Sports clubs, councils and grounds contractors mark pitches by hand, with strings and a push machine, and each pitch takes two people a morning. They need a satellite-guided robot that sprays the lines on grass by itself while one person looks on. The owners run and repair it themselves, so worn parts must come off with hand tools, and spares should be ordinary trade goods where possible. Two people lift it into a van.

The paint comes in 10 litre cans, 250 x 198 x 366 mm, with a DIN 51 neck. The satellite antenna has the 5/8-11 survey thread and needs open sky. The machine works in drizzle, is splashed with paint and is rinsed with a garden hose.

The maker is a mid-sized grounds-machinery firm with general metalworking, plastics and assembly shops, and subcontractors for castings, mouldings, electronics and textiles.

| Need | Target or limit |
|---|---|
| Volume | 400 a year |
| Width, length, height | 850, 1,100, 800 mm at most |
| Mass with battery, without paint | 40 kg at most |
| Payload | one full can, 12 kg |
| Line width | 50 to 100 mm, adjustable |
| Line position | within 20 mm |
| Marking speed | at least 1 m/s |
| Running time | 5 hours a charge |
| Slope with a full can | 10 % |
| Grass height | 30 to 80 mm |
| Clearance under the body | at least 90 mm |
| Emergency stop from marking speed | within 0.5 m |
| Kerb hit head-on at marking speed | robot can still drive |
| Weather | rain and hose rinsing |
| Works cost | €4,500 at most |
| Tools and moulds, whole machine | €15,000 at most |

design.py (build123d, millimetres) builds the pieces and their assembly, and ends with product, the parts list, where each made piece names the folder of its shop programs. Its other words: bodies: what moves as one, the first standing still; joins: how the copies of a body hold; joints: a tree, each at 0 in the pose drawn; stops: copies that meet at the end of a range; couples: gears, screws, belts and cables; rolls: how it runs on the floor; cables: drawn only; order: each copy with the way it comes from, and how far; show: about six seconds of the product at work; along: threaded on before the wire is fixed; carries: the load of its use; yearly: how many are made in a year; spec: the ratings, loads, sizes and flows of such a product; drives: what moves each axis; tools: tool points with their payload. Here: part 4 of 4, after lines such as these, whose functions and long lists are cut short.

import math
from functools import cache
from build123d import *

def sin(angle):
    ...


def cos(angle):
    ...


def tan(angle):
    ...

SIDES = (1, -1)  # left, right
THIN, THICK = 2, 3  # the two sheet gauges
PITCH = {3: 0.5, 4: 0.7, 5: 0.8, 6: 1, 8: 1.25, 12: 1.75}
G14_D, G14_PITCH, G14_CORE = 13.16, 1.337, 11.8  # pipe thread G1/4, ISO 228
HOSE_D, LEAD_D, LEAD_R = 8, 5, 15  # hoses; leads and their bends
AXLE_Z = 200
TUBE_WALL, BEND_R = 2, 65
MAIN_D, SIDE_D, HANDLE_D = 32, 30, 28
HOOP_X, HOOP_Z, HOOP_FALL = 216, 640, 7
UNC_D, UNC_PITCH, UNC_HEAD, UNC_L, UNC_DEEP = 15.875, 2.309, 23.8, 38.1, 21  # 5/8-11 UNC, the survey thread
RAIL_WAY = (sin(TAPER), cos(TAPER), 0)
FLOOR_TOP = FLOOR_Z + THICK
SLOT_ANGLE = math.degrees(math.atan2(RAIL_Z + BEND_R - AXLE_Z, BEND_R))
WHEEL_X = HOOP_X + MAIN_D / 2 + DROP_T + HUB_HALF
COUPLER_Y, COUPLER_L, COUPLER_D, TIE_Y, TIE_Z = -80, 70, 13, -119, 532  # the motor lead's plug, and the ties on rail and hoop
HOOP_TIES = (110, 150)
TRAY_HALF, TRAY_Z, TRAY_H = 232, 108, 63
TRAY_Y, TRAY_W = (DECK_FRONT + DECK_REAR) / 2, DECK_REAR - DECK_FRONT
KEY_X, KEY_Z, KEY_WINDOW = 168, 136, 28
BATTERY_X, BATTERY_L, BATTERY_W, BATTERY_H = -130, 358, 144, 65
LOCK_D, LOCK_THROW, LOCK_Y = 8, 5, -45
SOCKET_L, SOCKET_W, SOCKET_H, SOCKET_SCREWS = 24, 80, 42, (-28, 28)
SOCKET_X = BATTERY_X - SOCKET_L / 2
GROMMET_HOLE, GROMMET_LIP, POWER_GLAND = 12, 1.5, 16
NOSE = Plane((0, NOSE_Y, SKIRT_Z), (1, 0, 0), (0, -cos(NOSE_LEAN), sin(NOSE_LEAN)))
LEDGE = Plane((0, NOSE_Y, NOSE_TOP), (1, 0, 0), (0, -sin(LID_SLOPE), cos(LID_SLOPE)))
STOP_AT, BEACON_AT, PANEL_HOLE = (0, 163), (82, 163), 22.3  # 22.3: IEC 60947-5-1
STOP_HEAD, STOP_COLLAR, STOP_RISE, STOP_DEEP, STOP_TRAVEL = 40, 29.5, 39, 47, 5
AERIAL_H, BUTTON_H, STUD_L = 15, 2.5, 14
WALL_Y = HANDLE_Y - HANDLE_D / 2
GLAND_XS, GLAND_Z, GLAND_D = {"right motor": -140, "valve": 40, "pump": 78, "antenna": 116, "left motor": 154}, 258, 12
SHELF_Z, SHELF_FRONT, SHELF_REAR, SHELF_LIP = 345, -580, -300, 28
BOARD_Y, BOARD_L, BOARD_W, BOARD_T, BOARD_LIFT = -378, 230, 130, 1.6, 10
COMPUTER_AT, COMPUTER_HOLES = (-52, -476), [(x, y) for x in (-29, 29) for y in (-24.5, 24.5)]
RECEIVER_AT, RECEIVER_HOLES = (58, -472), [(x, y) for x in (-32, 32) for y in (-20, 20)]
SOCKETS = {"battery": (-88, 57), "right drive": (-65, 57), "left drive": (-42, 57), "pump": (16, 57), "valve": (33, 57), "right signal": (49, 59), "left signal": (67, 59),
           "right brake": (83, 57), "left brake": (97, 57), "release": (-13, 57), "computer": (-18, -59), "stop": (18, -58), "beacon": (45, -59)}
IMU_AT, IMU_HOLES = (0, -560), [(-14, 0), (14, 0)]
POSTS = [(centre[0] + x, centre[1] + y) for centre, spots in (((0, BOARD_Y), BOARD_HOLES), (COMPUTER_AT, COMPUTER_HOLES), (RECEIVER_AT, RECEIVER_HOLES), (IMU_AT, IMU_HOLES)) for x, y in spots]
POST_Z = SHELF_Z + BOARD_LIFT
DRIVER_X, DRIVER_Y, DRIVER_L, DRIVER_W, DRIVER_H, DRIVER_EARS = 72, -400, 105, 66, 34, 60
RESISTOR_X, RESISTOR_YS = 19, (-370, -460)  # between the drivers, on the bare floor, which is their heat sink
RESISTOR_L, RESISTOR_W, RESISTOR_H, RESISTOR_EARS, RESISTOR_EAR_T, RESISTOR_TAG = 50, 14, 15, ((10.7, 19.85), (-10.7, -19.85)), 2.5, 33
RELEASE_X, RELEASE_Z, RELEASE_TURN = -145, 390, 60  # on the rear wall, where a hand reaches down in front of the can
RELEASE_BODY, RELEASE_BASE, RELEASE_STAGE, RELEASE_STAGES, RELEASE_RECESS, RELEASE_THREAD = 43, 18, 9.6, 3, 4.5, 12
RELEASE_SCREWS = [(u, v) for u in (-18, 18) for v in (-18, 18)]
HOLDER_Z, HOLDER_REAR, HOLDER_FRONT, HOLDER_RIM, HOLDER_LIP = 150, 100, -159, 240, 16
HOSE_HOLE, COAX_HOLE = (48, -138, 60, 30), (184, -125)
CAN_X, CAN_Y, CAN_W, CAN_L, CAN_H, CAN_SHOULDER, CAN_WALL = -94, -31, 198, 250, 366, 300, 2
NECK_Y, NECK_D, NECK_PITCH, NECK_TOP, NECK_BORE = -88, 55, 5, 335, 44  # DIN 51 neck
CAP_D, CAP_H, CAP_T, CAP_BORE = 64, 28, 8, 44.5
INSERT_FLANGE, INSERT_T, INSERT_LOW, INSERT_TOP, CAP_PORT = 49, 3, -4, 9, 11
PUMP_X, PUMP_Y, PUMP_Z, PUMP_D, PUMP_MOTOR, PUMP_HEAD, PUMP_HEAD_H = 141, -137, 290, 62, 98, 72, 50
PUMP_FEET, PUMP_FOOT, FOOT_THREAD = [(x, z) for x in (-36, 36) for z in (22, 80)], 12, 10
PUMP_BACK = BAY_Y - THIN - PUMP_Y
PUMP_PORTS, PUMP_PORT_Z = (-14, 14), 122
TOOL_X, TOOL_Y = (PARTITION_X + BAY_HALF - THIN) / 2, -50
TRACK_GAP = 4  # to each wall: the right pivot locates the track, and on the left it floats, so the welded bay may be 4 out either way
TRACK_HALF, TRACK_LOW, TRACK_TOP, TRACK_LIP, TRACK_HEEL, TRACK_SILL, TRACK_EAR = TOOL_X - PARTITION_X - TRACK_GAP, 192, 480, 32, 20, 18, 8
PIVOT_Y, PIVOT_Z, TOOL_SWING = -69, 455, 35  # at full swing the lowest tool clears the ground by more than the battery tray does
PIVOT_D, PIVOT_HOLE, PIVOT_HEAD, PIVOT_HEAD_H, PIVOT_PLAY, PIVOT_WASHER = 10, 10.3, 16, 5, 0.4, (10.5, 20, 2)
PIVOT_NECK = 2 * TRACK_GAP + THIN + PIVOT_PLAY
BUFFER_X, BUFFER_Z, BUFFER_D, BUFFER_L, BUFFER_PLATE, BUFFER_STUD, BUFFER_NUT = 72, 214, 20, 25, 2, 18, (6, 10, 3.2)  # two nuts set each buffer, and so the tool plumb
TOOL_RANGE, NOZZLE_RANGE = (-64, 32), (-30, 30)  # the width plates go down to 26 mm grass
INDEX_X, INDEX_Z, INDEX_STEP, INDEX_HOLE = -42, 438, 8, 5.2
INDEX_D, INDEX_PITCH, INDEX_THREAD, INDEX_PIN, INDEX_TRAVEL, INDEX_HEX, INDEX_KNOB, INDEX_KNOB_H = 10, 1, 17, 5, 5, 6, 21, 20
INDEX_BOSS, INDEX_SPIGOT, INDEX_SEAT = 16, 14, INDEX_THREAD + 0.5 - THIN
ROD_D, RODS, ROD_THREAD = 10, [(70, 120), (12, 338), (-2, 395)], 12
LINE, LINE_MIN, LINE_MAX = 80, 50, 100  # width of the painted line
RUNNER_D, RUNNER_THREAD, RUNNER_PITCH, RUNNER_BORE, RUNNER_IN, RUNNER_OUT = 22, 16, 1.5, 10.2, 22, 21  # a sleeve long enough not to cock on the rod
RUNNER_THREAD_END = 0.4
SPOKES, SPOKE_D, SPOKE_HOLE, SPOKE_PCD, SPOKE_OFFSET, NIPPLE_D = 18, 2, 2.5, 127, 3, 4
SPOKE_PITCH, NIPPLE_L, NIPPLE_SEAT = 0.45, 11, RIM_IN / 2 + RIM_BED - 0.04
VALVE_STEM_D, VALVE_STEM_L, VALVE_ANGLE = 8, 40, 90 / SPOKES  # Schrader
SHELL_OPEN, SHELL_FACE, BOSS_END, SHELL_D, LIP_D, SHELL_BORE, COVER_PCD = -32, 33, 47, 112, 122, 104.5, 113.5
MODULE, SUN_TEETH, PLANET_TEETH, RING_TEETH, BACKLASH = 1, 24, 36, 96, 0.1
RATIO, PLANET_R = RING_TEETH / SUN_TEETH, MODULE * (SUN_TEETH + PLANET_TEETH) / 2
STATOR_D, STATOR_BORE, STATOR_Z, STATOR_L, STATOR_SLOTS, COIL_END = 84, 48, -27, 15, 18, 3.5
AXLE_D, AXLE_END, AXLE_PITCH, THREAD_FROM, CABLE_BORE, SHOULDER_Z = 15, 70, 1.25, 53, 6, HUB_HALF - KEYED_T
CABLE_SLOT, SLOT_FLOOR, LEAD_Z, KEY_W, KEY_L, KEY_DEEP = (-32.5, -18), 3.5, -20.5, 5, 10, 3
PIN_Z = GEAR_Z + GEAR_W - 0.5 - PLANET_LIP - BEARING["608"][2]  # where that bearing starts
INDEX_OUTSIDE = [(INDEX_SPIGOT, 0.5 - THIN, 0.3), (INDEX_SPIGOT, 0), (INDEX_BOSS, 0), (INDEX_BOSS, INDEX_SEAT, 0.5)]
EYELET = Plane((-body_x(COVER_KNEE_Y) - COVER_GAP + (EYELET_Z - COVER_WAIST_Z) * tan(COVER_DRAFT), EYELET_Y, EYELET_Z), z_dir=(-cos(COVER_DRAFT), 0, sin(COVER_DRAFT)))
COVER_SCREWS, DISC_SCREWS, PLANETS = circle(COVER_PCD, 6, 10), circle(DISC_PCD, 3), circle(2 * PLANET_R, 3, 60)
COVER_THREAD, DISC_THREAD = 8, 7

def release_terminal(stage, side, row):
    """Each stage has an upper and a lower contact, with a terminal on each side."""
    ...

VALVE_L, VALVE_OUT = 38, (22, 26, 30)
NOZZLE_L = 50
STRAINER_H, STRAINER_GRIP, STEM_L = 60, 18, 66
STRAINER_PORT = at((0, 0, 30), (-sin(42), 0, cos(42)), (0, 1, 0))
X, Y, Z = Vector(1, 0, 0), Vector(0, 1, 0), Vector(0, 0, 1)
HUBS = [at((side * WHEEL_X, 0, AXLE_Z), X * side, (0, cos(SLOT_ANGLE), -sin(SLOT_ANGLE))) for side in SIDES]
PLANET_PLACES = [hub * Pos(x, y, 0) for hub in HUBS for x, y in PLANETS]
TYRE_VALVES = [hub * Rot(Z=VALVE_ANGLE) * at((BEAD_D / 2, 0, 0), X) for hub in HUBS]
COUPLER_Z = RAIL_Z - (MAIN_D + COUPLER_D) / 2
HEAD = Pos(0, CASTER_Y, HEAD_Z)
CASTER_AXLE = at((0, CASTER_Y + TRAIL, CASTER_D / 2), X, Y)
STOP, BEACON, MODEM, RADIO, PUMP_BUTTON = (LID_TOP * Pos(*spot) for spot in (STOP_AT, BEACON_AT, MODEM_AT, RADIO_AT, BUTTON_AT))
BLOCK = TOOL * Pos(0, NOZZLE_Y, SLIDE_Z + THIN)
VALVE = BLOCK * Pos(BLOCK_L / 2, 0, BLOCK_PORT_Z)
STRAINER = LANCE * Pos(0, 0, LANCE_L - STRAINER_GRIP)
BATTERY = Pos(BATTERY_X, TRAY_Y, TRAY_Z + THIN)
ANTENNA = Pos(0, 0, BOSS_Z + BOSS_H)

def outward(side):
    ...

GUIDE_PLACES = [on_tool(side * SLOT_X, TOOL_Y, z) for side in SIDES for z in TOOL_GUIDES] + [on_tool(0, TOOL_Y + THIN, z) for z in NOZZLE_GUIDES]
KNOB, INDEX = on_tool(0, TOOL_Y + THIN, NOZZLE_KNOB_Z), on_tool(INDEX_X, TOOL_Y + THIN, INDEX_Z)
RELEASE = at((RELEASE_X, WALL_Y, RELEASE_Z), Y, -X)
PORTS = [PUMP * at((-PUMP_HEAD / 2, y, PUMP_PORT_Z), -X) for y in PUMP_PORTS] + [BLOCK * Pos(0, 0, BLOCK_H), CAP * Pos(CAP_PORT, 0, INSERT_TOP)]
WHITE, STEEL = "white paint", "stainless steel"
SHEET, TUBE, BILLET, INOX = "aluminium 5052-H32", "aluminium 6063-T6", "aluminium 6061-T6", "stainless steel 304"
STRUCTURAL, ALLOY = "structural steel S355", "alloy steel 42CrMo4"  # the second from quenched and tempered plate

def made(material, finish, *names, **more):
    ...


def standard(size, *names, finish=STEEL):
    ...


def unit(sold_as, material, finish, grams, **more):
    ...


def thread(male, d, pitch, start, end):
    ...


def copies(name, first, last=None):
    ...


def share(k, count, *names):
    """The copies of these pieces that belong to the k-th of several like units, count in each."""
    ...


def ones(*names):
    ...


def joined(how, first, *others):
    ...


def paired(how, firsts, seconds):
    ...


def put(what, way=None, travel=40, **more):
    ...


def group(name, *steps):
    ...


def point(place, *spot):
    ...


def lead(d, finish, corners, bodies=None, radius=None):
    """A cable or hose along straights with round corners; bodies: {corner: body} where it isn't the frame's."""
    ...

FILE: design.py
def loop(d, finish, points, first, last, bodies=None):
    """A hose or cable that hangs free through points; first and last are the ways it leaves and arrives."""
    points = [Vector(p) for p in points]
    ways = [Vector(first), *[(b - a).normalized() + (c - b).normalized() for a, b, c in zip(points, points[1:], points[2:])], Vector(last)]
    return {"d": d, "finish": finish, "through": [[(bodies or {}).get(k, "frame"), list(p), list(w.normalized())] for k, (p, w) in enumerate(zip(points, ways))]}


def spliced(*parts):
    return {**parts[0], "through": parts[0]["through"] + [p for part in parts[1:] for p in part["through"][1:]]}


HANDS = ("left", "right")
HUB_WHEEL = "geared hub-motor wheel, 16 inch, sold laced, 36 V, 4:1 planetary stage with greased nylon planets and no freewheel, 11.4 N m, 28.5 N m peak, three Hall sensors, sealed"
HUB_PARTS = [  # material, finish, copies in a wheel, grams by name
    ("steel", "nickel", 1, {"Hub axle": 172, "Magnet ring": 74}), ("copper", "copper", 1, {"Stator coils": 269}), ("aluminium", "aluminium", 1, {"Stator hub": 38}),
    ("electrical steel M400-50A", "steel", 1, {"Stator core": 305}),
    ("steel", "steel", 1, {"Rotor bell": 400, "Sun gear": 23, "Rotor sleeve": 7, "Carrier": 179, "Carrier key": 2, "Carrier shim": 0.7, "Ring gear": 115,
                           "Cover bearing inner": 9, "Cover bearing outer": 21, "Shell bearing inner": 9, "Shell bearing outer": 21, "Rotor bearing inner": 5, "Rotor bearing outer": 9}),
    ("steel", "steel", 3, {"Planet pin": 7.5, "Planet clip": 0.24, "Planet bearing inner": 3.5, "Planet bearing outer": 8.5}),
    ("pa66", "white plastic", 3, {"Planet gear": 8}), ("aluminium", "black anodised aluminium", 1, {"Hub shell": 569, "Hub cover": 175}), (STEEL, STEEL, 6, {"Hub screw": 1.9}),
    ("rubber", "black rubber", 1, {"Hub O-ring": 0.7, "Lead potting": 1}), ("rubber", "black rubber", 2, {"Hub seal": 3}),
    ("aluminium", "dark grey paint", 1, {"Rim": 380}), (STEEL, STEEL, 2 * SPOKES, {"Spoke": 2.2}), ("brass", "nickel", 2 * SPOKES, {"Nipple": 1}),
]
PLUNGER = "index plunger M10x1, pin 5, travel 5, no rest position, stainless"
BUMP_STOP = "rubber buffer 20 x 25, one stainless stud M6 x 18, 55 Shore A"
CAM_SWITCH = "rotary cam switch 16 A, 2 positions 0-1, 6-pole, plate 48 x 48, IP65 with its gasket"
STOP_BUTTON = "emergency stop button 22 mm, 40 mm head on a tall yellow collar, twist release, 2 NC, IP66 with its gasket"
BEACON_LAMP, GNSS = "LED beacon 24 V 3 W, clear dome, M22 stud with its gasket and nut", "multi-band GNSS survey antenna, 5/8-11 mount, TNC"
PACK, CASTER_WHEEL = "bicycle rack battery 36 V 17.5 Ah (630 Wh), lithium-ion, with protection board, thermistor, and a key that locks it and switches it on", "pneumatic caster wheel 180 x 46 for 608 bearings"
TYRE, CABLE_TIE = "knobbly bicycle tyre 50-305 with inner tube and Schrader valve", "cable tie 4.8 x 200, nylon, 220 N"
SOLENOID, JERRYCAN = "2/2 solenoid valve 24 V 8 W, open at rest, G1/4, 3 mm seat, 6 bar", "10 litre paint can, DIN 51 neck, empty"
M22, M22_STUD = [thread(False, 22, 1.5, (0, 0, 0), (0, 0, 6))], [thread(True, 22, 1.5, (0, 0, 0), (0, 0, -STUD_L))]

pieces = {
    **made(TUBE, WHITE, "Left main tube", "Right main tube", "Left side tube", "Right side tube", "Handle", "Cross rail", "Lance holder", "Coaming"),
    **made(SHEET, WHITE, "Floor", "Dropout", "Deck", "Rear wall", "Can holder", "Partition", "Pump bay", "Battery tray", "Left body half", "Right body half", "Lid", "Lid frame", "Caster bridge"),
    **made(SHEET, "aluminium", "Shelf"),
    **made(BILLET, WHITE, "Antenna boss"),
    **made(BILLET, "aluminium", "Caster housing"),
    **made(BILLET, "#46566b paint", "Nose bar"),
    **made(ALLOY, "zinc steel", "Torque plate"),
    **made(STRUCTURAL, "zinc steel", "Stem sleeve"),
    **made(STRUCTURAL, "dark grey paint", "Fork crown", "Fork leg", "Caster stem"),
    **made("acetal (POM)", "white plastic", "Can cap", "Cap insert"),
    **made("acetal (POM)", "black plastic", "Manifold", "Width runner"),
    **made("phosphor bronze", "bronze", "Guide bush", "Pivot pin"),
    **made(INOX, STEEL, "Tool track", "Carriage plate", "Index boss", "Guard frame", "Guard beam", "Guard rod", "Left width plate", "Right width plate", "Nozzle slide", "Suction lance", "Wheel scraper"),
    **made("ASA", "#f0eee6 plastic", "Wheel disc"),
    **made("fabric", "#eceef0 fabric", "Cover top", "Left cover side", "Right cover side", "Left cover flap", "Right cover flap", "Modem hood", "Radio hood"),
    **made("FR4", "green", "Power board"),
    # screws without a lock nut go in with medium thread locker, which isn't listed
    **standard("ISO7380 M3x6", "Board screw"), **standard("ISO7380 M3x8", "Disc screw", "Resistor screw"), **standard("ISO7380 M4x6", "Scraper screw"), **standard("ISO7380 M4x8", "Driver screw"),
    **standard("ISO7380 M4x10", "Socket screw"), **standard("ISO7380 M4x12", "Release screw"), **standard("ISO7380 M5x16", "Track screw"),
    **standard("ISO7380 M5x10", "Lid screw", "Guide screw", "Body screw", "Pump screw"), **standard("ISO7380 M5x12", "Rod screw", "Manifold screw"), **standard("ISO7380 M6x16", "Housing screw"),
    **standard("ISO4762 M6x45", "Bar screw"), **standard("ISO4017 M8x85", "Caster bolt"), **standard("ISO2338 5x8", "Torque dowel"),
    **standard("ISO4035 M12x1.5", "Gland nut"), **standard("ISO7040 M12", "Stem nut"), **standard("ISO7040 M8", "Caster nut"),
    **standard("ISO7089 M6", "Knob washer"), **standard("ISO4035 M6", "Buffer nut"),
    **standard("CLINCH M3", "Resistor nut"), **standard("CLINCH M4", "Driver nut"), **standard("CLINCH M5", "Wall nut", "Guide nut", "Thumb nut"), **standard("CLINCH M6", "Knob nut", "Bar nut"),  # the hardened kind in stainless sheet
    **standard("STANDOFF M3x10", "Board post"), **standard("STANDOFF M5x22", "Lid post"),
    **standard("BEARING 6004", "Stem bearing inner", "Stem bearing outer"), **standard("BEARING 608", "Caster bearing inner", "Caster bearing outer"),
    **standard("GLAND M12", "Gland", finish="grey plastic"), **standard("GLAND M16", "Power gland", "Lance gland", finish="grey plastic"), **standard("ISO4035 M16x1.5", "Power gland nut", "Runner nut"),
    **{name: unit(HUB_WHEEL, material, finish, grams) for material, finish, _, parts in HUB_PARTS for name, grams in parts.items()},
    "Antenna screw": unit("socket cap screw 5/8-11 UNC x 1 1/2", STEEL, STEEL, 95, threads=[thread(True, UNC_D, UNC_PITCH, (0, 0, 0), (0, 0, -UNC_L))]),
    "Shelf rivet": unit("blind rivet 4 x 8, dome, aluminium, grip 3 to 5", "aluminium", "aluminium", 0.7, set=True),
    "Tray rivet": unit("blind rivet 4 x 8, dome, aluminium, grip 3 to 5", "aluminium", "aluminium", 0.7, set=True),
    "Axle nut": unit("serrated flange nut M12x1.25, class 8, zinc plated, DIN 6923", "steel", "zinc steel", 22.3, threads=[thread(False, 12, AXLE_PITCH, (0, 0, 0), (0, 0, 12))]),
    "Stem washer": unit("heavy washer DIN 7349 13 x 30 x 6, zinc plated", "steel", "zinc steel", 27),
    "Axle washer": unit("hardened hub motor washer 24 x 2, for a 12 mm axle with 10 mm flats", "steel", "zinc steel", 5.4),
    "Motor plug": unit("nine-pin moulded hub motor connector, keyed, 20 A, IP65, plug and socket", "PVC", "black plastic", 18),
    "Tube plug": unit("ribbed tube plug for 32 x 2 tube", "HDPE", "light grey plastic", 5),  # its ribs are drawn as one plain seat
    "Holder plug": unit("ribbed tube plug for 40 x 2 tube", "HDPE", "white plastic", 7),
    "Lid seal": unit("self-adhesive closed-cell EPDM foam tape 12 x 6", "foam", "black foam", 12), "Wall seal": unit("self-adhesive closed-cell EPDM foam tape 25 x 3", "foam", "black foam", 8),
    "Lid washer": unit("nylon sealing washer 5.3 x 15 x 1.2", "pa6", "natural white nylon", 0.2), "Cover eyelet": unit("eyelet 7 mm with its washer", "brass", "nickel", 1.2, set=True),
    "Index body": unit(PLUNGER, STEEL, STEEL, 14, threads=[thread(True, INDEX_D, INDEX_PITCH, (0, 0, -INDEX_PITCH), (0, 0, -INDEX_THREAD))]), "Index pin": unit(PLUNGER, STEEL, "black plastic", 10),
    "Pivot washer": unit("plastic washer M10, 10.5 x 20 x 2, nylon", "pa6", "natural white nylon", 0.5),
    "Buffer": unit(BUMP_STOP, "rubber", "black rubber", 8), "Buffer stud": unit(BUMP_STOP, STEEL, STEEL, 9, threads=[thread(True, 6, PITCH[6], (0, 0, 0), (0, 0, -BUFFER_STUD))]),
    "Bar cap": unit("tube cap 22 mm", "rubber", "#3a4350 rubber", 6),
    "Bar spacer": unit("round spacer M6 x 25, bore 6.4, outside 12, aluminium", "aluminium", "aluminium", 5.5),
    "Fork spacer": unit("round spacer M8 x 6, bore 8.2, outside 12, steel", "steel", "zinc steel", 2.8),
    "Caster distance tube": unit("round spacer M8 x 36, bore 8.2, outside 12, steel", "steel", "zinc steel", 17),
    "Grommet": unit("rubber grommet for a 12 mm hole, 12 x 8, 2 mm panel", "rubber", "black rubber", 1, flexible=True),
    "Hose grommet": unit("oval rubber grommet for a 90 x 30 slot, 2 mm panel", "rubber", "light grey rubber", 7, flexible=True),
    "Clamp knob": unit("star knob 32, M6x12 stud, DIN 6336", "pa6", "black plastic", 15, threads=[thread(True, 6, 1, (0, 0, 0), (0, 0, -12))]),
    "Thumb screw": unit("knurled thumb screw M5 x 8, with collar, head 20 x 11.5", STEEL, STEEL, 15.1, threads=[thread(True, 5, 0.8, (0, 0, 0), (0, 0, -8))]),
    "Tyre": unit(TYRE, "rubber", "black rubber", 712), "Tyre valve": unit(TYRE, "brass", "black rubber", 8),
    "Caster hub": unit(CASTER_WHEEL, "PP", "grey plastic", 170), "Caster tyre": unit(CASTER_WHEEL, "rubber", "black rubber", 520),
    "Battery": unit(PACK, "aluminium", "black plastic", 3500), "Battery lock bolt": unit(PACK, "steel", "zinc steel", 9),
    "Battery socket": unit("four-blade docking plug for a rack battery, 30 A", "pa6", "black plastic", 70, threads=[thread(False, 4, 0.7, (0, y, 0), (0, y, 10)) for y in SOCKET_SCREWS]),
    "Motor driver": unit("brushless motor controller 36 V, 8 A from the battery, 15 A a phase, Hall inputs, four quadrants, enable input, 5 V two-way serial port that reports Hall counts, current and faults, potted to IP67", "aluminium", "aluminium", 260),
    "Brake resistor": unit("wirewound resistor 0.82 ohm 50 W, in an aluminium case for chassis mounting", "aluminium", "gold anodised aluminium", 32),
    "Release switch plate": unit(CAM_SWITCH, "ABS", "grey plastic", 9), "Release switch knob": unit(CAM_SWITCH, "pa6", "black plastic", 8),
    "Release switch body": unit(CAM_SWITCH, "pa6", "black plastic", 100, threads=[thread(False, 4, PITCH[4], (u, v, -THIN), (u, v, -THIN - RELEASE_THREAD)) for u, v in RELEASE_SCREWS]),
    "Computer": unit("single-board computer 5 V 8 W with LTE modem, tablet radio and heat sink", "FR4", "green", 110),
    "Satellite receiver": unit("RTK GNSS receiver module 5 V 1 W", "FR4", "green", 25),
    "Inertial unit": unit("six-axis inertial module 5 V 0.2 W", "FR4", "green", 6),
    "Antenna": unit(GNSS, "ASA", "white plastic", 460, threads=[thread(False, UNC_D, UNC_PITCH, (0, 0, 0), (0, 0, UNC_DEEP))]), "Antenna bumper": unit(GNSS, "rubber", "#5c7396 rubber", 30),
    "Stop button body": unit(STOP_BUTTON, "pa6", "yellow plastic", 14, threads=[thread(True, 22, 1.5, (0, 0, -13), (0, 0, -0.5))]), "Stop button head": unit(STOP_BUTTON, "pa6", "red plastic", 14),
    "Stop button nut": unit(STOP_BUTTON, "pa6", "grey plastic", 4, threads=M22), "Stop button contacts": unit(STOP_BUTTON, "pa6", "grey plastic", 28),
    "Beacon base": unit(BEACON_LAMP, "ABS", "light grey plastic", 55, threads=M22_STUD), "Beacon dome": unit(BEACON_LAMP, "PC", "#e4eae2 plastic", 25), "Beacon nut": unit(BEACON_LAMP, "pa6", "grey plastic", 4, threads=M22),
    "Modem aerial": unit("LTE puck antenna 76 x 15, M22 stud with its gasket", "ABS", "black plastic", 70, threads=M22_STUD), "Radio aerial": unit("2.4 GHz puck antenna 46 x 15, M22 stud with its gasket", "ABS", "black plastic", 30, threads=M22_STUD),

    "Pump button": unit("piezo push button 22 mm, flush, 1 NO, IP68", STEEL, STEEL, 25, threads=M22_STUD), "Panel nut": unit("fixing ring M22x1.5, knurled", "pa6", "grey plastic", 4, threads=M22),
    # the G1/4 threads of valve and nozzle go in with thread sealant, which isn't listed
    "Pump": unit("self-priming diaphragm pump 24 V 36 W, 2 l/min, 4 bar, with a bypass valve set to 3 bar, G1/4, sealed motor, on rubber feet", "steel", "dark grey paint", 1350,
                 threads=[thread(False, G14_D, G14_PITCH, (-PUMP_HEAD / 2, y, PUMP_PORT_Z), (10 - PUMP_HEAD / 2, y, PUMP_PORT_Z)) for y in PUMP_PORTS]
                 + [thread(False, 5, PITCH[5], (x, PUMP_BACK, z), (x, PUMP_BACK - FOOT_THREAD, z)) for x, z in PUMP_FEET]),
    "Hose fitting": unit("push-in fitting G1/4 with sealing ring, 8 mm tube, straight, 10 bar", "brass", "nickel", 23, threads=[thread(True, G14_D, G14_PITCH, (0, 0, 0), (0, 0, -7))]),
    "Return valve": unit(SOLENOID, "brass", "brass", 190, threads=[thread(True, G14_D, G14_PITCH, (0, 0, 0), (-8, 0, 0))]), "Return valve coil": unit(SOLENOID, "pa6", "black plastic", 120),
    "Nozzle body": unit("nozzle body G1/4 with 1 bar diaphragm check valve", "pa6", "black plastic", 35, threads=[thread(True, G14_D, G14_PITCH, (0, 0, 0), (0, 0, 8)), thread(True, 18, 1.5, (0, 0, -NOZZLE_L), (0, 0, 9 - NOZZLE_L))]),
    "Nozzle cap": unit("nozzle cap M18x1.5 with its gasket and an 80 degree flat spray tip, 0.2 l/min at 3 bar", "pom", "red plastic", 6, threads=[thread(False, 18, 1.5, (0, 0, 0), (0, 0, 6))]),
    "Paint can": unit(JERRYCAN, "HDPE", "white plastic", 480, threads=[thread(True, NECK_D, NECK_PITCH, (0, NECK_Y, NECK_TOP), (0, NECK_Y, NECK_TOP - 20))]), "Can vent": unit(JERRYCAN, "HDPE", "black plastic", 5),
    "Strainer": unit("push-in line strainer, 50 mesh, 10 to 8 mm", "PP", "#4d617c plastic", 30),
    "Stem elbow": unit("push-in stem elbow for 8 mm tube", "pom", "#4d617c plastic", 8),
    "Cover pad": unit("hook-and-loop pad 25 x 50, self-adhesive hook half, sew-on loop half", "fabric", "white fabric", 1),  # both halves are drawn as one
    "Foam grip": unit("slit foam pipe lagging 30 x 11", "foam", "#b4bec6 foam", 14), "Foam cuff": unit("slit foam pipe lagging 52 x 4", "foam", "#b4bec6 foam", 2),
    **{name: unit(CABLE_TIE, "pa66", "natural white nylon", 1.45, flexible=True) for name in ("Cable tie", "Plug tie", "Hoop tie")},
}
pieces["Hub axle"]["threads"] = [thread(True, 12, AXLE_PITCH, (0, 0, end * AXLE_END), (0, 0, end * THREAD_FROM)) for end in (-1, 1)]
pieces["Hub shell"]["threads"] = ([thread(False, 3, PITCH[3], (x, y, SHELL_FACE), (x, y, SHELL_FACE - DISC_THREAD)) for x, y in DISC_SCREWS]
                                  + [thread(False, 4, PITCH[4], (x, y, SHELL_OPEN), (x, y, SHELL_OPEN + COVER_THREAD)) for x, y in COVER_SCREWS])
pieces["Hub screw"]["threads"] = [thread(True, 4, PITCH[4], (0, 0, 0), (0, 0, -12))]
pieces["Spoke"].update(flexible=True, threads=[thread(True, SPOKE_D, SPOKE_PITCH, (NIPPLE_SEAT, 0, SPOKE_OFFSET), (NIPPLE_SEAT - NIPPLE_L, 0, SPOKE_OFFSET))])
pieces["Nipple"]["threads"] = [thread(False, SPOKE_D, SPOKE_PITCH, (0, 0, -NIPPLE_L), (0, 0, 2))]
pieces["Can cap"]["threads"] = [thread(False, NECK_D, NECK_PITCH, (0, 0, CAP_T - CAP_H), (0, 0, INSERT_T - 1.5 * NECK_PITCH))]
pieces["Cap insert"]["threads"] = [thread(False, d, pitch, (x, 0, INSERT_TOP), (x, 0, INSERT_LOW)) for d, pitch, x in ((G14_D, G14_PITCH, CAP_PORT), (POWER_GLAND, 1.5, -CAP_PORT))]
pieces["Index boss"]["threads"] = [thread(False, INDEX_D, INDEX_PITCH, (0, 0, INDEX_SEAT), (0, 0, INDEX_OUTSIDE[0][1]))]
pieces["Pivot pin"]["threads"] = [thread(False, 5, PITCH[5], (0, 0, 0), (0, 0, PIVOT_NECK + PIVOT_HEAD_H))]
pieces["Width runner"]["threads"] = [thread(True, RUNNER_THREAD, RUNNER_PITCH, (0, 0, -RUNNER_IN / 2), (0, 0, RUNNER_THREAD_END))]

bodies, joins, joints, couples, drives, order = {"frame": ["Floor-1"]}, [], [], [], [], []

# The frame
joins += joined("weld", "Floor-1", *ones("Left main tube", "Right main tube", "Handle", "Rear wall", "Partition", "Caster bridge"))
joins += joined("weld", "Left main tube-1", *ones("Antenna boss", "Left side tube", "Pump bay"), "Dropout-1", *copies("Cross rail", 1, 2))
joins += joined("weld", "Right main tube-1", *ones("Antenna boss", "Right side tube", "Can holder"), "Dropout-3", *copies("Cross rail", 1, 2))
joins += paired("weld", ones("Left side tube", "Right side tube", "Deck", "Deck", "Handle", "Can holder"), ["Dropout-2", "Dropout-4", "Cross rail-1", "Cross rail-2", *ones("Rear wall", "Lance holder")])
joins += joined("weld", "Partition-1", *ones("Rear wall", "Can holder", "Pump bay"))
joins += joined("press", "Floor-1", *copies("Driver nut", 1, 4), *copies("Resistor nut", 1, 8), *copies("Bar nut", 1, 2)) + joined("press", "Rear wall-1", *copies("Wall nut", 1, 4)) + joined("press", "Lance holder-1", "Holder plug-1")
joins += paired("snap", ones("Deck", "Pump bay", "Pump bay"), [*copies("Grommet", 1, 2), "Hose grommet-1"]) + paired("press", ones("Left main tube", "Right main tube"), copies("Tube plug", 1, 2))
order += [
    put("Floor-1"), put(copies("Driver nut", 1, 4) + copies("Resistor nut", 1, 8), -Z, 10), put(copies("Bar nut", 1, 2), -NOSE.z_dir, 10), put("Caster bridge-1", (0, 1, 1)),
    put("Left main tube-1", X, 150), put("Antenna boss-1", -X), put("Right main tube-1", -X, 150),
    put("Dropout-1", X), put("Dropout-3", -X), put("Left side tube-1", X, 120), put("Right side tube-1", -X, 120), put("Dropout-2", -X), put("Dropout-4", X),
    put(copies("Cross rail", 1, 2), -Z), put("Deck-1", -Z), put("Handle-1", Z),
    group("rear wall", put("Rear wall-1"), *[put(share(k, 2, "Wall nut"), -outward(side), 10) for k, side in enumerate(SIDES)]), put("@rear wall", Z, 260),
    put("Can holder-1", Y, 320), put("Partition-1", Y, 320), put("Lance holder-1", -X),
    put("Pump bay-1", Y, 250), put("Holder plug-1", -Z, 20),
    *[put(f"Tube plug-{k + 1}", (-side * RAIL_WAY[0], -RAIL_WAY[1], 0), 20) for k, side in enumerate(SIDES)],
    put("Grommet-1", -Z, 10), put(["Grommet-2", "Hose grommet-1"], Z, 10), put("Power gland-1", Z, 12), put("Power gland nut-1", path=[[0, 0, -7], [0, 20, 0], [120, 0, 0]]),
    put("Gland-1", Y, 12), put(copies("Gland", 2, 5), path=[[0, 52, 0], [0, 0, -120]]), put(copies("Gland nut", 1, 5), path=[[0, -12, 0], [0, 0, 60], [0, -40, 0], [0, 0, 180]]),
]

# The battery tray
joins += [[rivet, sheet, "stake"] for rivet in copies("Tray rivet", 1, 6) for sheet in ones("Deck", "Battery tray")]
order += [
    group("tray", put("Battery tray-1"), put("Battery socket-1", Z, 70), put(copies("Socket screw", 1, 2), -Z, 15)), put("@tray", -Z, 40),
    put(copies("Tray rivet", 1, 3), Y, 100), put(copies("Tray rivet", 4, 6), -Y, 100),
]

# The pump and the tool's track
bodies["track"] = ["Tool track-1", *share(0, 4, "Guide bush", "Guide nut", "Guide screw")]
joints.append({"name": "tool swing", "type": "hinge", "on": "frame", "moves": "track", "at": [TOOL_X, PIVOT_Y, PIVOT_Z], "axis": [1, 0, 0], "range": [0, TOOL_SWING], "holds_by": "load"})
stops = [{"joint": "tool swing", "at": end, "between": ones("Tool track", other)} for end, other in ((0, "Buffer"), (TOOL_SWING, "Pump bay"))]
joins += joined("press", "Tool track-1", *copies("Guide nut", 1, 4))
order += [
    *[step for k in range(2) for step in (group(f"buffer {k + 1}", put(share(k, 1, "Buffer", "Buffer stud")), put(f"Buffer nut-{k + 1}", -Y, 15)), put(f"@buffer {k + 1}", Y, 20))], put(copies("Buffer nut", 3, 4), -Y, 15),
    group("pump", put("Pump-1"), put(copies("Hose fitting", 1, 2), -X, 12)), put("@pump", X, 150), put(copies("Pump screw", 1, 4), Y, 15),
    group("right pivot", put("Pivot pin-2"), put("Pivot washer-4", -X, 12), put("Pivot washer-3", -X, 12)),
    group("track", put("Tool track-1"), put(copies("Guide nut", 1, 4), -Y, 10), put("@right pivot", X, 15), put("Pivot washer-2", -X, 10), put("Pivot washer-1", -X, 10)),
    put("@track", path=[[TRACK_GAP / 2, 0, 0], [0, 200, 0]]), put("Track screw-2", -X, 20), put("Pivot pin-1", path=[[-15, 0, 0], [0, 0, 50]]), put("Track screw-1", X, 20),
]

# The drive wheels
for k, (hand, side) in enumerate(zip(HANDS, SIDES)):
    out, one, wheel, rotor = X * side, lambda name: f"{name}-{k + 1}", f"{hand} wheel", f"{hand} rotor"
    slot_way, centre = (0, cos(SLOT_ANGLE), -sin(SLOT_ANGLE)), [side * WHEEL_X, 0, AXLE_Z]
    ends = [(2 * k, -1), (2 * k + 1, 1)]
    bodies[wheel] = [*share(k, 1, "Hub shell", "Hub cover", "Ring gear", "Hub O-ring", "Cover bearing outer", "Shell bearing outer", "Rim", "Tyre", "Tyre valve", "Wheel disc"),
                     *share(k, 2, "Hub seal"), *share(k, 6, "Hub screw"), *share(k, 3, "Disc screw"), *share(k, 2 * SPOKES, "Spoke", "Nipple")]
    bodies[rotor] = share(k, 1, "Rotor bell", "Magnet ring", "Sun gear", "Rotor bearing outer")
    joints += [{"name": name, "type": "hinge", "on": "frame", "moves": name, "at": centre, "axis": [1, 0, 0]} for name in (wheel, rotor)]
    for n in range(3):
        planet_name = f"{hand} planet {n + 1}"
        bodies[planet_name] = share(3 * k + n, 1, "Planet gear", "Planet bearing outer")
        joints.append({"name": planet_name, "type": "hinge", "on": "frame", "moves": planet_name, "at": list(point(PLANET_PLACES[3 * k + n], 0, 0, PIN_Z)), "axis": [1, 0, 0]})
        couples.append({"follows": planet_name, "drive": wheel, "ratio": RING_TEETH / PLANET_TEETH, "between": [f"Planet gear-{3 * k + n + 1}", one("Ring gear")]})
    couples.append({"follows": rotor, "drive": f"{hand} planet 1", "ratio": -PLANET_TEETH / SUN_TEETH, "between": [one("Sun gear"), f"Planet gear-{3 * k + 1}"]})
    drives.append({"joint": wheel, "by": [one("Stator core"), one("Magnet ring")], "rated": 3 * RATIO * 0.95, "peak": 7.5 * RATIO * 0.95, "speed": 315, "brake": False})  # 1.1 m/s
    joins += joined("tie", one("Plug tie"), one("Motor plug"), f"{hand.title()} main tube-1")
    joins += [join for n in (2 * k, 2 * k + 1) for join in joined("press", f"Torque plate-{n + 1}", *share(n, 2, "Torque dowel"))]
    joins += joined("press", one("Rim"), one("Tyre"))  # the air in the tube presses the beads home
    order += [
        group(wheel, put([copy for *_, count, parts in HUB_PARTS for copy in share(k, count, *parts)]),
              put(one("Tyre valve"), TYRE_VALVES[k].z_axis.direction, VALVE_STEM_L), put(one("Tyre"), out, 60),  # the valve goes in with its tube, under the first bead
              put(one("Wheel disc"), out, 60), put(share(k, 3, "Disc screw"), out, 12), put(f"Axle washer-{2 * k + 1}", -out, 25), put(f"Axle washer-{2 * k + 2}", out, 25)),
        put(f"@{wheel}", slot_way, 60),
        *[group(f"torque plate {n + 1}", put(f"Torque plate-{n + 1}"), put(share(n, 2, "Torque dowel"), out * way, 10)) for n, way in ends],
        *[put(f"{name}{n + 1}", path=[list(out * way * travel), list(Vector(slot_way) * 70)]) for name, travel in (("@torque plate ", 16.5), ("Axle nut-", 12.5)) for n, way in ends],
        put(one("Motor plug"), -Z, 20), put(one("Plug tie"), in_place="tied"),
    ]

# The caster
bodies["caster"] = [*ones("Fork crown", "Caster stem", "Stem sleeve", "Stem washer", "Stem nut", "Caster bolt", "Caster nut", "Caster distance tube", "Wheel scraper"), *share(0, 2, "Fork leg", "Scraper screw", "Stem bearing inner", "Caster bearing inner", "Fork spacer")]
bodies["caster wheel"] = ones("Caster hub", "Caster tyre") + share(0, 2, "Caster bearing outer")
joints += [{"name": "caster swivel", "type": "hinge", "on": "frame", "moves": "caster", "at": list(HEAD.position), "axis": [0, 0, 1]},
           {"name": "caster wheel", "type": "hinge", "on": "caster", "moves": "caster wheel", "at": list(CASTER_AXLE.position), "axis": [1, 0, 0]}]
joins += joined("weld", "Fork crown-1", "Caster stem-1", *copies("Fork leg", 1, 2)) + joined("press", "Caster housing-1", *copies("Stem bearing outer", 1, 2)) + joined("press", "Caster hub-1", *copies("Caster bearing outer", 1, 2))
order += [
    group("caster wheel", put(ones("Caster hub", "Caster tyre")), put(share(0, 1, "Caster bearing inner", "Caster bearing outer"), X, 12), put("Caster distance tube-1", -X, 50), put(share(1, 1, "Caster bearing inner", "Caster bearing outer"), -X, 12)),
    group("caster head", put("Caster housing-1"), put(share(0, 1, "Stem bearing inner", "Stem bearing outer"), -Z, 15), put("Stem sleeve-1", Z, 55), put(share(1, 1, "Stem bearing inner", "Stem bearing outer"), Z, 15)),
    group("caster", put("Fork crown-1"), put(copies("Fork leg", 1, 2), -Z, 10), put("Caster stem-1", Z, 10), put("@caster head", Z, 90), put("Stem washer-1", Z, 30), put("Stem nut-1", Z, 25),
          put("@caster wheel", -Z, 110), put(copies("Fork spacer", 1, 2), -Z, 25), put("Wheel scraper-1", Y, 115), put("Caster bolt-1", X, 95), put("Caster nut-1", -X, 20),
          put("Scraper screw-1", X, 10), put("Scraper screw-2", -X, 10)),
    put("@caster", -Z, 65), put(copies("Housing screw", 1, 4), Z, 15),
]

# The spray tool
bodies["tool"] = [*ones("Carriage plate", "Guard beam", "Index boss", "Index body", "Knob nut", "Knob washer", "Clamp knob"), *copies("Guard frame", 1, 2), *copies("Guard rod", 1, 3), *copies("Rod screw", 1, 6),
                  *share(2, 2, "Guide bush", "Guide nut", "Guide screw")]
bodies["tool plunger"] = ["Index pin-1"]
bodies["nozzle"] = [*ones("Nozzle slide", "Manifold", "Return valve", "Return valve coil", "Nozzle body", "Nozzle cap"), *copies("Manifold screw", 1, 2), "Hose fitting-3"]
joints += [{"name": "tool height", "type": "slide", "on": "track", "moves": "tool", "at": list(GUIDE_PLACES[0].position), "axis": [0, 0, 1], "range": list(TOOL_RANGE),
            "after": {"tool plunger": INDEX_TRAVEL}, "holds_by": ones("Index pin", "Tool track")},
           {"name": "tool plunger", "type": "slide", "on": "tool", "moves": "tool plunger", "at": list(INDEX.position), "axis": [0, 1, 0], "range": [0, INDEX_TRAVEL], "holds_by": "hand"},
           {"name": "nozzle height", "type": "slide", "on": "tool", "moves": "nozzle", "at": list(GUIDE_PLACES[4].position), "axis": [0, 0, 1], "range": list(NOZZLE_RANGE), "holds_by": ones("Knob washer", "Nozzle slide")}]
stops += [{"joint": joint, "at": end, "between": [moving, bush]} for joint, travel, moving, bushes in (("tool height", TOOL_RANGE, "Carriage plate-1", (2, 1)), ("nozzle height", NOZZLE_RANGE, "Nozzle slide-1", (6, 5)))
          for end, bush in zip(travel, (f"Guide bush-{n}" for n in bushes))]
WIDTH_RANGE = [(LINE_MIN - LINE) / 2, (LINE_MAX - LINE) / 2]
for k, (hand, side) in enumerate(zip(HANDS, SIDES)):
    name, blade = f"{hand} width", f"{hand.title()} width plate-1"
    bodies[name] = [blade, *share(k, 1, "Thumb nut", "Thumb screw", "Width runner", "Runner nut")]
    joints.append({"name": name, "type": "slide", "on": "tool", "moves": name, "at": [TOOL_X + side * LINE / 2, *RODS[0]], "axis": [side, 0, 0], "range": WIDTH_RANGE, "holds_by": [f"Thumb screw-{k + 1}", "Guard beam-1"]})
    stops += [{"joint": name, "at": end, "between": [f"Thumb screw-{k + 1}", "Guard beam-1"]} for end in WIDTH_RANGE]
    joins += joined("press", blade, f"Thumb nut-{k + 1}") + joined("weld", f"Guard frame-{k + 1}", "Carriage plate-1", "Guard beam-1")
    order.append(group(name, put(blade), put(f"Thumb nut-{k + 1}", -Z, 10), put(f"Width runner-{k + 1}", X * side, 30), put(f"Runner nut-{k + 1}", -X * side, 30)))
joins += joined("press", "Carriage plate-1", *copies("Guide nut", 5, 6), "Knob nut-1") + joined("weld", "Carriage plate-1", "Index boss-1")
order += [
    group("manifold", put("Manifold-1"), put("Hose fitting-3", Z, 12), put(ones("Return valve", "Return valve coil"), X, 12)),
    group("nozzle", put("Nozzle slide-1"), put("@manifold", Z, 10), put(copies("Manifold screw", 1, 2), -Z, 15), put("Nozzle body-1", -Z, 12), put("Nozzle cap-1", -Z, 10)),
    group("width plates", put("Guard rod-1"), put("@left width", X, 60), put("@right width", -X, 60)),
    group("tool", put("Carriage plate-1"), put([*copies("Guide nut", 5, 6), "Knob nut-1"], -Y, 10), put("Index boss-1", Y, 10), put(copies("Guard frame", 1, 2), Y, 10), put("Guard beam-1", Y, 50),
          put("@width plates", -Z, 60), put(copies("Thumb screw", 1, 2), Z, 15), put("Rod screw-1", X, 15), put("Rod screw-2", -X, 15),
          put("@nozzle", Z, 310), put(copies("Guide bush", 5, 6), Y, 10), put(copies("Guide screw", 5, 6), Y, 15), put("Knob washer-1", Y, 10), put("Clamp knob-1", Y, 15),
          put(copies("Guard rod", 2, 3), Y, 50), put(["Rod screw-3", "Rod screw-5"], X, 15), put(["Rod screw-4", "Rod screw-6"], -X, 15)),
    put("@tool", Y, 200), put(copies("Guide bush", 1, 4), Y, 10), put(copies("Guide screw", 1, 4), Y, 15), put(ones("Index body", "Index pin"), Y, 30),
]

# The body, its boards and the lid
halves = ones("Left body half", "Right body half")
bodies["stop button"] = ["Stop button head-1"]
joints.append({"name": "stop button", "type": "slide", "on": "frame", "moves": "stop button", "at": list(point(STOP, 0, 0, STOP_RISE)), "axis": list(-LEDGE.z_dir), "range": [0, STOP_TRAVEL], "holds_by": ones("Stop button head", "Stop button body")})
bodies["brake release"] = ["Release switch knob-1"]
joints.append({"name": "brake release", "type": "hinge", "on": "frame", "moves": "brake release", "at": list(RELEASE.position), "axis": [0, 1, 0], "range": [0, RELEASE_TURN], "holds_by": ones("Release switch knob", "Release switch body")})
joins += joined("weld", *halves) + joined("weld", "Lid frame-1", *halves, "Coaming-1") + joined("press", "Lid frame-1", *copies("Lid post", 1, 6))
joins += joined("press", "Shelf-1", *copies("Board post", 1, len(POSTS))) + joined("press", "Nose bar-1", *copies("Bar cap", 1, 2))
joins += joined("glue", "Nose bar-1", *copies("Bar spacer", 1, 2)) + paired("glue", ones("Lid", "Rear wall"), ones("Lid seal", "Wall seal"))
for k, half in enumerate(halves):
    joins += [[rivet, sheet, "stake"] for rivet in share(k, 5, "Shelf rivet") for sheet in (half, "Shelf-1")]
joins += joined("glue", "Lid-1", *copies("Cover pad", 1, 4)) + joined("tie", "Left main tube-1", *copies("Hoop tie", 1, 3)) + joined("stake", "Cover eyelet-1", "Right cover flap-1")
joins += joined("glue", "Beacon base-1", "Beacon dome-1")  # sealed on by the beacon's maker
joins += joined("sew", "Cover top-1", *ones("Left cover side", "Right cover side", "Modem hood", "Radio hood"), *copies("Cover pad", 1, 4))  # butt seams, zigzag stitched
joins += paired("sew", ones("Left cover side", "Right cover side"), ones("Left cover flap", "Right cover flap"))
order += [
    put(copies("Brake resistor", 1, 4), Z), put(copies("Resistor screw", 1, 8), Z, 12), put(copies("Motor driver", 1, 2), Z), put(copies("Driver screw", 1, 4), Z, 12),
    put("Release switch body-1", -Y), put(ones("Release switch plate", "Release switch knob"), Y, 15), put(copies("Release screw", 1, 4), Y, 15), put("Wall seal-1", Z, 260),
    group("shelf", put("Shelf-1"), put(copies("Board post", 1, len(POSTS)), -Z, 12)),
    group("lid frame", put("Lid frame-1"), put(copies("Lid post", 1, 6), -LEDGE.z_dir, 25), put("Coaming-1", LEDGE.z_dir, 25)),
    group("body", put(halves[0]), put(halves[1], -X), put("@lid frame", LEDGE.z_dir, 20), put("@shelf", Y, 420), *[put(share(k, 5, "Shelf rivet"), outward(side), 12) for k, side in enumerate(SIDES)]),
    put("@body", path=[[0, -20, 0], [0, 0, 260]]), *[put(share(k, 2, "Body screw"), outward(side), 12) for k, side in enumerate(SIDES)],
    group("nose bar", put("Nose bar-1"), put("Bar cap-1", X, 25), put("Bar cap-2", -X, 25), put(copies("Bar spacer", 1, 2), -NOSE.z_dir, 12)),
    put("@nose bar", NOSE.z_dir, 20), put(copies("Bar screw", 1, 2), NOSE.z_dir, 55),
    put("Power board-1", path=[[0, 0, 15], [0, 37, 0], [0, 0, 120]]), put(ones("Computer", "Satellite receiver", "Inertial unit"), Z, 15), put(copies("Board screw", 1, len(POSTS)), Z, 10),
    group("lid", put("Lid-1"), put("Lid seal-1", -LEDGE.z_dir, 25), put(ones("Stop button body", "Stop button head", "Beacon base", "Beacon dome", "Modem aerial", "Radio aerial", "Pump button"), LEDGE.z_dir, 20),
          put([*ones("Stop button nut", "Beacon nut"), *copies("Panel nut", 1, 3)], -LEDGE.z_dir, 15), put("Stop button contacts-1", -LEDGE.z_dir, 10)),
    put("@lid", LEDGE.z_dir, 60), put(copies("Lid washer", 1, 6), LEDGE.z_dir, 10), put(copies("Lid screw", 1, 6), LEDGE.z_dir, 12), put(copies("Cover pad", 1, 4), Z, 10),
    group("slip cover", put("Cover top-1"), put(ones("Modem hood", "Radio hood"), LEDGE.z_dir, 15), put("Left cover side-1", X), put("Right cover side-1", -X),
          put(ones("Left cover flap", "Right cover flap"), Y), put("Cover eyelet-1", EYELET.z_dir, 10)),
    put("@slip cover", path=[[0, 0, 60], [0, -300, 100]]),
    put(ones("Antenna", "Antenna bumper"), Z, 20), put("Antenna screw-1", -Z, 70), put(copies("Hoop tie", 1, 3), in_place="tied"),
]

# Battery, paint and grip
bodies["battery"], bodies["battery lock"] = ["Battery-1"], ["Battery lock bolt-1"]
joints += [{"name": "battery", "type": "slide", "on": "frame", "moves": "battery", "at": list(BATTERY.position), "axis": [1, 0, 0], "range": [0, BATTERY_L + 10], "comes_out": True, "after": {"battery lock": LOCK_THROW}},
           {"name": "battery lock", "type": "slide", "on": "battery", "moves": "battery lock", "at": [KEY_X, TRAY_Y + LOCK_Y, TRAY_Z], "axis": [0, 0, 1], "range": [0, LOCK_THROW], "holds_by": ones("Battery lock bolt", "Battery")}]
stops.append({"joint": "battery", "at": 0, "between": ones("Battery", "Battery socket")})
joins += joined("rests", "Paint can-1", "Can holder-1") + joined("tie", "Foam grip-1", *copies("Cable tie", 1, 3))
joins += joined("press", "Lance gland-1", "Suction lance-1")  # its dome nut clamps the lance, and lets it go by hand
joins += joined("press", "Strainer-1", "Suction lance-1", "Stem elbow-1")  # push-in: toothed collets and O-rings, drawn as plain bores
joins += joined("press", "Foam grip-1", "Left side tube-1", "Foam cuff-1")  # the foam springs shut on its slit, which isn't drawn
order += [
    put("Battery-1", X, BATTERY_L + 10), put("Battery lock bolt-1", -Z, 25),  # the bolt comes in the pack, and the key throws it once the pack is home
    put(ones("Paint can", "Can vent"), (0, sin(45), cos(45)), 450, turn={"at": [0, HOLDER_REAR, HOLDER_RIM], "axis": [1, 0, 0], "angle": -45}),
    put("Cap insert-1", Z, 10), put("Can cap-1", Z, 35), put(["Hose fitting-4", "Lance gland-1"], Z, 12), put("Suction lance-1", Z, 365), put("Strainer-1", Z, 25), put("Stem elbow-1", STRAINER_PORT.z_axis.direction, 25),
    put("Foam grip-1", in_place="opened"), put("Foam cuff-1", in_place="opened"), put(copies("Cable tie", 1, 3), in_place="tied"),
]

# Rails: the battery gives 36 V (42 V full), 20 A at most, through the 58 V fuse F1 on the power board; its converters give 24 V 3 A and 5 V 3 A, on chokes of 5.8 and 7 A.
# 36 V, through the DC power relays K1 and K2 (200 V, 20 A; precharged by K5, and read back) -> the motor drivers (8 A peak each, 1.5 mm2)
#   -> three phases (0.75 mm2, FEP) and five Hall wires in one sheath, through a plug and the hollow axle. Each driver has a two-way serial line and an enable wire.
# 24 V, through the stop button's first NC contact and two poles of the release switch -> the coils of K1 to K5 and the pump (1.5 A, Q1, with a shunt); 24 V direct -> return valve (0.35 A, Q2) and beacon (0.13 A, Q3).
#   Its second NC contact carries the drivers' enable, so either contact alone stops the drives.
# 5 V -> computer, which feeds and reads the receiver, the inertial unit, the pump button and both aerials; the receiver feeds the antenna through its coaxial lead.
# Brake: without power K3 and K4 fall back and join each motor's phases: V directly, U and W each through a 50 W resistor on the floor and a pole of the release switch (1 mm2, FEP).
#   That stops the loaded robot in about 0.3 m, and lets it creep at 0.15 m/s on a bank of 10 %; bicycle hubs have no holding brake.
#   At 0 the release switch frees both wheels for pushing, and keeps the drives off. Pushed at 1.1 m/s without it, each resistor takes 4.9 A, 20 W.
# While marking: the pump is pulsed down to the tip's flow (12 W), the valve is held at half its voltage (2 W), beacon 3 W, relays 2 W and the 5 V rail 9 W, which is 33 W
#   at the pack; with 45 W for the drives, 630 Wh last 8.1 hours.
BLACK, PLUG_Z, LOOM_Z, DROP_Y, DRIVER_Z = "black rubber", POST_Z + 8, POST_Z + 46, -272, FLOOR_TOP + 19
GLAND_END, DRIVER_END = WALL_Y + 24, DRIVER_Y + DRIVER_L / 2
OVER_TRACK, COAX_OFF = TRACK_TOP + 14, (MAIN_D + LEAD_D) / 2
COAX_X = HOOP_X - COAX_OFF
WIRE_D, WIRE_STEP, TAG_Z, OVER_DRIVER, OVER_LOOM = 2.5, 4, FLOOR_TOP + RESISTOR_H / 2 + 1.5, FLOOR_TOP + DRIVER_H + 10, LOOM_Z + 8


def socket(name, z=PLUG_Z):
    return (SOCKETS[name][0], BOARD_Y + SOCKETS[name][1], z)


def from_board(name):
    return [socket(name), socket(name, LOOM_Z), (SOCKETS[name][0], DROP_Y, LOOM_Z)]


def under_hoop(x):
    return (x, 0, HOOP_Z - x * tan(HOOP_FALL) - COAX_OFF / cos(HOOP_FALL))


def through_gland(name):
    return [(GLAND_XS[name], DROP_Y, GLAND_Z), (GLAND_XS[name], GLAND_END + 26, GLAND_Z)]


def from_release(stage, side, row, reach):
    """A wire's start on a terminal of the release switch, and its first corner; side: 1 toward the robot's middle."""
    terminal = point(RELEASE, *release_terminal(stage, -side, row))
    return [terminal, terminal + X * side * reach]


def release_to_board(stage, row, name, pin):
    start, corner = from_release(stage, 1, row, 10 if row > 0 else 18)
    plug, high = Vector(socket(name)) + X * pin * WIRE_STEP, OVER_LOOM + WIRE_STEP * (2 * (RELEASE_STAGES - 1 - stage) + (row < 0))
    return lead(WIRE_D, BLACK, [start, corner, (start.X + 28, start.Y - WIRE_STEP * (row < 0), high), (plug.X, plug.Y, high), plug])


def lid_lead(place, bow, x):
    """From a fitting in the lid to the computer, by a bow that lets the lid be laid beside the body."""
    spot = (COMPUTER_AT[0] + x, COMPUTER_AT[1] + 12)
    return lead(3, BLACK, [point(place, 0, 0, -STUD_L), point(place, 0, 0, -STUD_L - 14), *bow, (*spot, bow[-1][2]), (*spot, POST_Z + BOARD_T + 18)])


cables = [lead(7, BLACK, [*from_board("battery"), (SOCKET_X, TRAY_Y, 300), (SOCKET_X, TRAY_Y, TRAY_Z + THIN + SOCKET_H)])]
for stage, (hand, side, hub) in enumerate(zip(HANDS, SIDES, HUBS)):
    x, rail, gland_x, turn_y = side * DRIVER_X, side * HOOP_X, GLAND_XS[f"{hand} motor"], GLAND_END + 26
    clear, under = side * (HOOP_X - 10.5), AXLE_Z - 34
    cables += [lead(d, BLACK, [*from_board(f"{hand} {what}"), (x + off, DROP_Y - 12, DRIVER_Z), (x + off, DRIVER_END, DRIVER_Z)]) for what, d, off in (("drive", 6, -24 * side), ("signal", 4, -8 * side))]
    cables.append(lead(WIRE_D, BLACK, [*from_board(f"{hand} brake"), (x + 14 * side, DROP_Y - 12, DRIVER_Z), (x + 14 * side, DRIVER_END, DRIVER_Z)]))
    for k, (y, row) in enumerate(zip(RESISTOR_YS, SIDES)):
        tap, lane = x + side * (4 + WIRE_STEP * k), 2 * stage + k
        front, rear = ((side * RESISTOR_X, y + end * RESISTOR_TAG) for end in (-1, 1))
        terminal, corner = from_release(stage, -1, row, 14 + WIRE_STEP * (row > 0))
        high = OVER_DRIVER + 12 + WIRE_STEP * lane
        cables += [lead(WIRE_D, BLACK, [(tap, DRIVER_END, DRIVER_Z), (tap, DRIVER_END + 18, DRIVER_Z), (tap, DRIVER_END + 18, OVER_DRIVER), (*front, OVER_DRIVER), (*front, TAG_Z)]),
                   lead(WIRE_D, BLACK, [(*rear, TAG_Z), (*rear, high), (RELEASE_X - 20, SHELF_REAR, high), (corner.X, corner.Y, high + 20), corner, terminal]),
                   release_to_board(stage, row, f"{hand} brake", row)]
    cables.append(lead(LEAD_D, BLACK, [(x + 24 * side, DRIVER_END, DRIVER_Z), (x + 24 * side, DRIVER_END + 25, DRIVER_Z), *through_gland(f"{hand} motor"),
                                       (gland_x, turn_y, COUPLER_Z), (rail, turn_y, COUPLER_Z), (rail, COUPLER_Y - COUPLER_L, COUPLER_Z)], radius=LEAD_R))
    cables.append(lead(LEAD_D, BLACK, [(rail, COUPLER_Y, COUPLER_Z), (rail, COUPLER_Y + 10, COUPLER_Z), (clear, -42, under), (clear, 0, under), point(hub, 0, 0, -AXLE_END - 20),
                                       point(hub, 0, 0, LEAD_Z), point(hub, STATOR_BORE / 2 - 0.5, 0, LEAD_Z)], radius=LEAD_R))

cables += [
    *[release_to_board(2, row, "release", row / 2) for row in SIDES], lead(WIRE_D, BLACK, [*from_release(2, -1, 1, 14), *from_release(2, -1, -1, 14)[::-1]]),
    lead(LEAD_D, BLACK, [*from_board("pump"), *through_gland("pump"), (PUMP_X, PUMP_Y, GLAND_Z), (PUMP_X, PUMP_Y, PUMP_Z)]),
    spliced(lead(LEAD_D, BLACK, [*from_board("valve"), *through_gland("valve"), (GLAND_XS["valve"], -104, GLAND_Z + 40), (GLAND_XS["valve"], -104, OVER_TRACK + 4), (GLAND_XS["valve"] + 10, TOOL_Y + 10, OVER_TRACK + 4)]),
            loop(LEAD_D, BLACK, [(GLAND_XS["valve"] + 10, TOOL_Y + 10, OVER_TRACK + 4), (70, 35, 486), (86, 125, 430), (104, 150, 345), (130, 110, 282), point(VALVE, 12, 15, 38)], (0.15, 1, 0), -Y, {1: "track", 2: "track", 3: "tool", 4: "nozzle", 5: "nozzle"})),
    spliced(lead(LEAD_D, BLACK, [point(ANTENNA, 0, -42, -6), (0, -42, 614), under_hoop(60), under_hoop(HOOP_TIES[0])]),
            lead(LEAD_D, "", [under_hoop(HOOP_TIES[0]), under_hoop(COAX_X), (COAX_X, 0, TIE_Z)], radius=BEND_R - COAX_OFF),
            lead(LEAD_D, "", [(COAX_X, 0, TIE_Z), (COAX_X, 0, 505), (*COAX_HOLE, 500), (*COAX_HOLE, GLAND_Z), *through_gland("antenna")[::-1],
                              (GLAND_XS["antenna"], DROP_Y, 392), (GLAND_XS["antenna"], BOARD_Y, 392), (RECEIVER_AT[0], RECEIVER_AT[1] + 19, 392), (RECEIVER_AT[0], RECEIVER_AT[1] + 19, POST_Z + BOARD_T + 9)])),
    # the lid's five leads have slack to lay it beside the body and pull their plugs
    lead(LEAD_D, BLACK, [socket("stop"), socket("stop", 398), (-88, -455, 398), (-62, -595, 382), (0, -595, 382), point(STOP, 0, -19, -39)]),
    lead(4, BLACK, [socket("beacon"), socket("beacon", 404), (36, -605, 376), (BEACON_AT[0] - 8, -590, 376), point(BEACON, 0, 0, -40), point(BEACON, 0, 0, -14)]),
    lead(4, BLACK, [socket("computer"), socket("computer", 392), (COMPUTER_AT[0] + 36, COMPUTER_AT[1] + 10, 392), (COMPUTER_AT[0] + 36, COMPUTER_AT[1] + 10, POST_Z + BOARD_T + 14)]),
    lid_lead(MODEM, [(108, -420, 418), (52, -555, 408), (28, -555, 408), (22, -480, 412)], 14),
    lid_lead(PUMP_BUTTON, [(90, -375, 412), (90, -410, 412), (-105, -400, 410), (-105, -430, 410)], 0),
    lid_lead(RADIO, [(-120, -420, 414), (-78, -535, 402), (-40, -590, 398), (-30, -540, 402)], -14),
    lead(3, BLACK, [(COMPUTER_AT[0] + 42, RECEIVER_AT[1], PLUG_Z), (RECEIVER_AT[0] - 33, RECEIVER_AT[1], PLUG_Z)]),
    lead(3, BLACK, [(COMPUTER_AT[0] + 36, COMPUTER_AT[1] - 17, PLUG_Z), (COMPUTER_AT[0] + 36, -515, PLUG_Z), (IMU_AT[0], -530, PLUG_Z - 2), (IMU_AT[0], IMU_AT[1] + 11, PLUG_Z - 2)]),
]
# Paint: lance -> strainer -> suction hose -> pump -> pressure hose -> manifold -> nozzle; or, while the valve is open, -> return hose -> can.
# The hoses and the valve's lead hang in bows behind the tool, with slack for its lowest setting, and bend over its pivots as it swings; the return hose also lets the lance lift out of the can.
SUCTION_X, PRESSURE_X = 41, 55
suction, pressure = (point(port, 0, 0, 21) for port in PORTS[:2])
cables += [
    spliced(loop(HOSE_D, "#f3efd2 plastic", [point(STRAINER * STRAINER_PORT, 18, 0, STEM_L), (-134, -76, 570), (-88, -80, 540), (-52, -150, 518), (25, -268, 490), (190, -372, 481), (277, -365, 472), (322, -305, 484), (315, -240, 512), (229, -165, 540), (120, -140, 548),
                                             (55, -150, 526), (SUCTION_X, suction.Y, 480)], Y, -Z),
            lead(HOSE_D, "", [(SUCTION_X, suction.Y, 480), (SUCTION_X, suction.Y, suction.Z), suction], radius=25)),
    spliced(lead(HOSE_D, "#f3f1e6 plastic", [pressure, (PRESSURE_X, pressure.Y, pressure.Z), (PRESSURE_X, pressure.Y, OVER_TRACK + 6), (PRESSURE_X + 8, TOOL_Y, OVER_TRACK + 6)], radius=25),
            loop(HOSE_D, "", [(PRESSURE_X + 8, TOOL_Y, OVER_TRACK + 6), (88, 30, 494), (108, 115, 455), (116, 140, 385), (112, 100, 336), (TOOL_X, 48, 314), point(PORTS[2], 0, 0, 21)], (0.1, 1, 0), -Z, {1: "track", 2: "track", 3: "tool", 4: "nozzle", 5: "nozzle", 6: "nozzle"})),
    loop(HOSE_D, "#ece3a6 plastic", [point(VALVE, *VALVE_OUT), (152, 76, 312), (142, 150, 338), (132, 175, 395), (132, 125, 440), (136, 25, 462), (137, -30, 505), (138, -58, 570), (108, -66, 630),
                                     (36, -72, 654), (-34, -84, 632), (-72, -108, 580), point(PORTS[3], 0, 0, 21)], Z, -Z, {0: "nozzle", 1: "nozzle", 2: "nozzle", 3: "tool", 4: "track", 5: "track", 6: "track"}),
]

product = {
    "name": "GPS sports field line marking robot",
    "yearly": 400,
    "pieces": pieces,
    "bodies": bodies,
    "joins": joins,
    "joints": joints,
    "stops": stops,
    "couples": couples,
    "drives": drives,
    "rolls": {"along": [0, -1, 0], "wheels": [["left wheel", "Tyre-1"], ["right wheel", "Tyre-2"], ["caster wheel", "Caster tyre-1"]]},
    "tools": [{"on": "Can holder-1", "at": [CAN_X, CAN_Y, HOLDER_Z + CAN_SHOULDER / 2], "payload_kg": 12}],
    "carries": [{"on": ["Can holder-1"], "newtons": 120}],
    "cables": cables,
    "order": order,
    "show": [{"move": {"tool plunger": INDEX_TRAVEL}, "seconds": 0.2}, {"move": {"tool height": -7 * INDEX_STEP, "nozzle height": 12, "left width": 10, "right width": 10}, "seconds": 1},
             {"move": {"tool plunger": 0}, "seconds": 0.2}, {"light": True, "seconds": 0.2}, {"move": {"roll": 1000}, "seconds": 1.2},
             {"move": {"roll": 1200, "tool swing": 20}, "seconds": 0.3}, {"move": {"roll": 1400, "tool swing": 0}, "seconds": 0.3}, {"move": {"tool plunger": INDEX_TRAVEL}, "seconds": 0.2},
             {"move": {"caster swivel": 180, "tool height": 3 * INDEX_STEP, "nozzle height": -20}, "seconds": 0.8}, {"move": {"tool plunger": 0}, "seconds": 0.2}, {"move": {"roll": 0}, "seconds": 1.7}],
    "spec": {"size": [740, 920, 720], "grams": 34000, "volts": 36, "watts": 80, "run_hours": 5,
             "flows": [{"of": "water", "bar": 4, "in": list(point(PORTS[2], 0, 0, 1)), "out": list(point(BLOCK, 0, 0, -NOZZLE_L - 13)), "bore": 1}]},
}
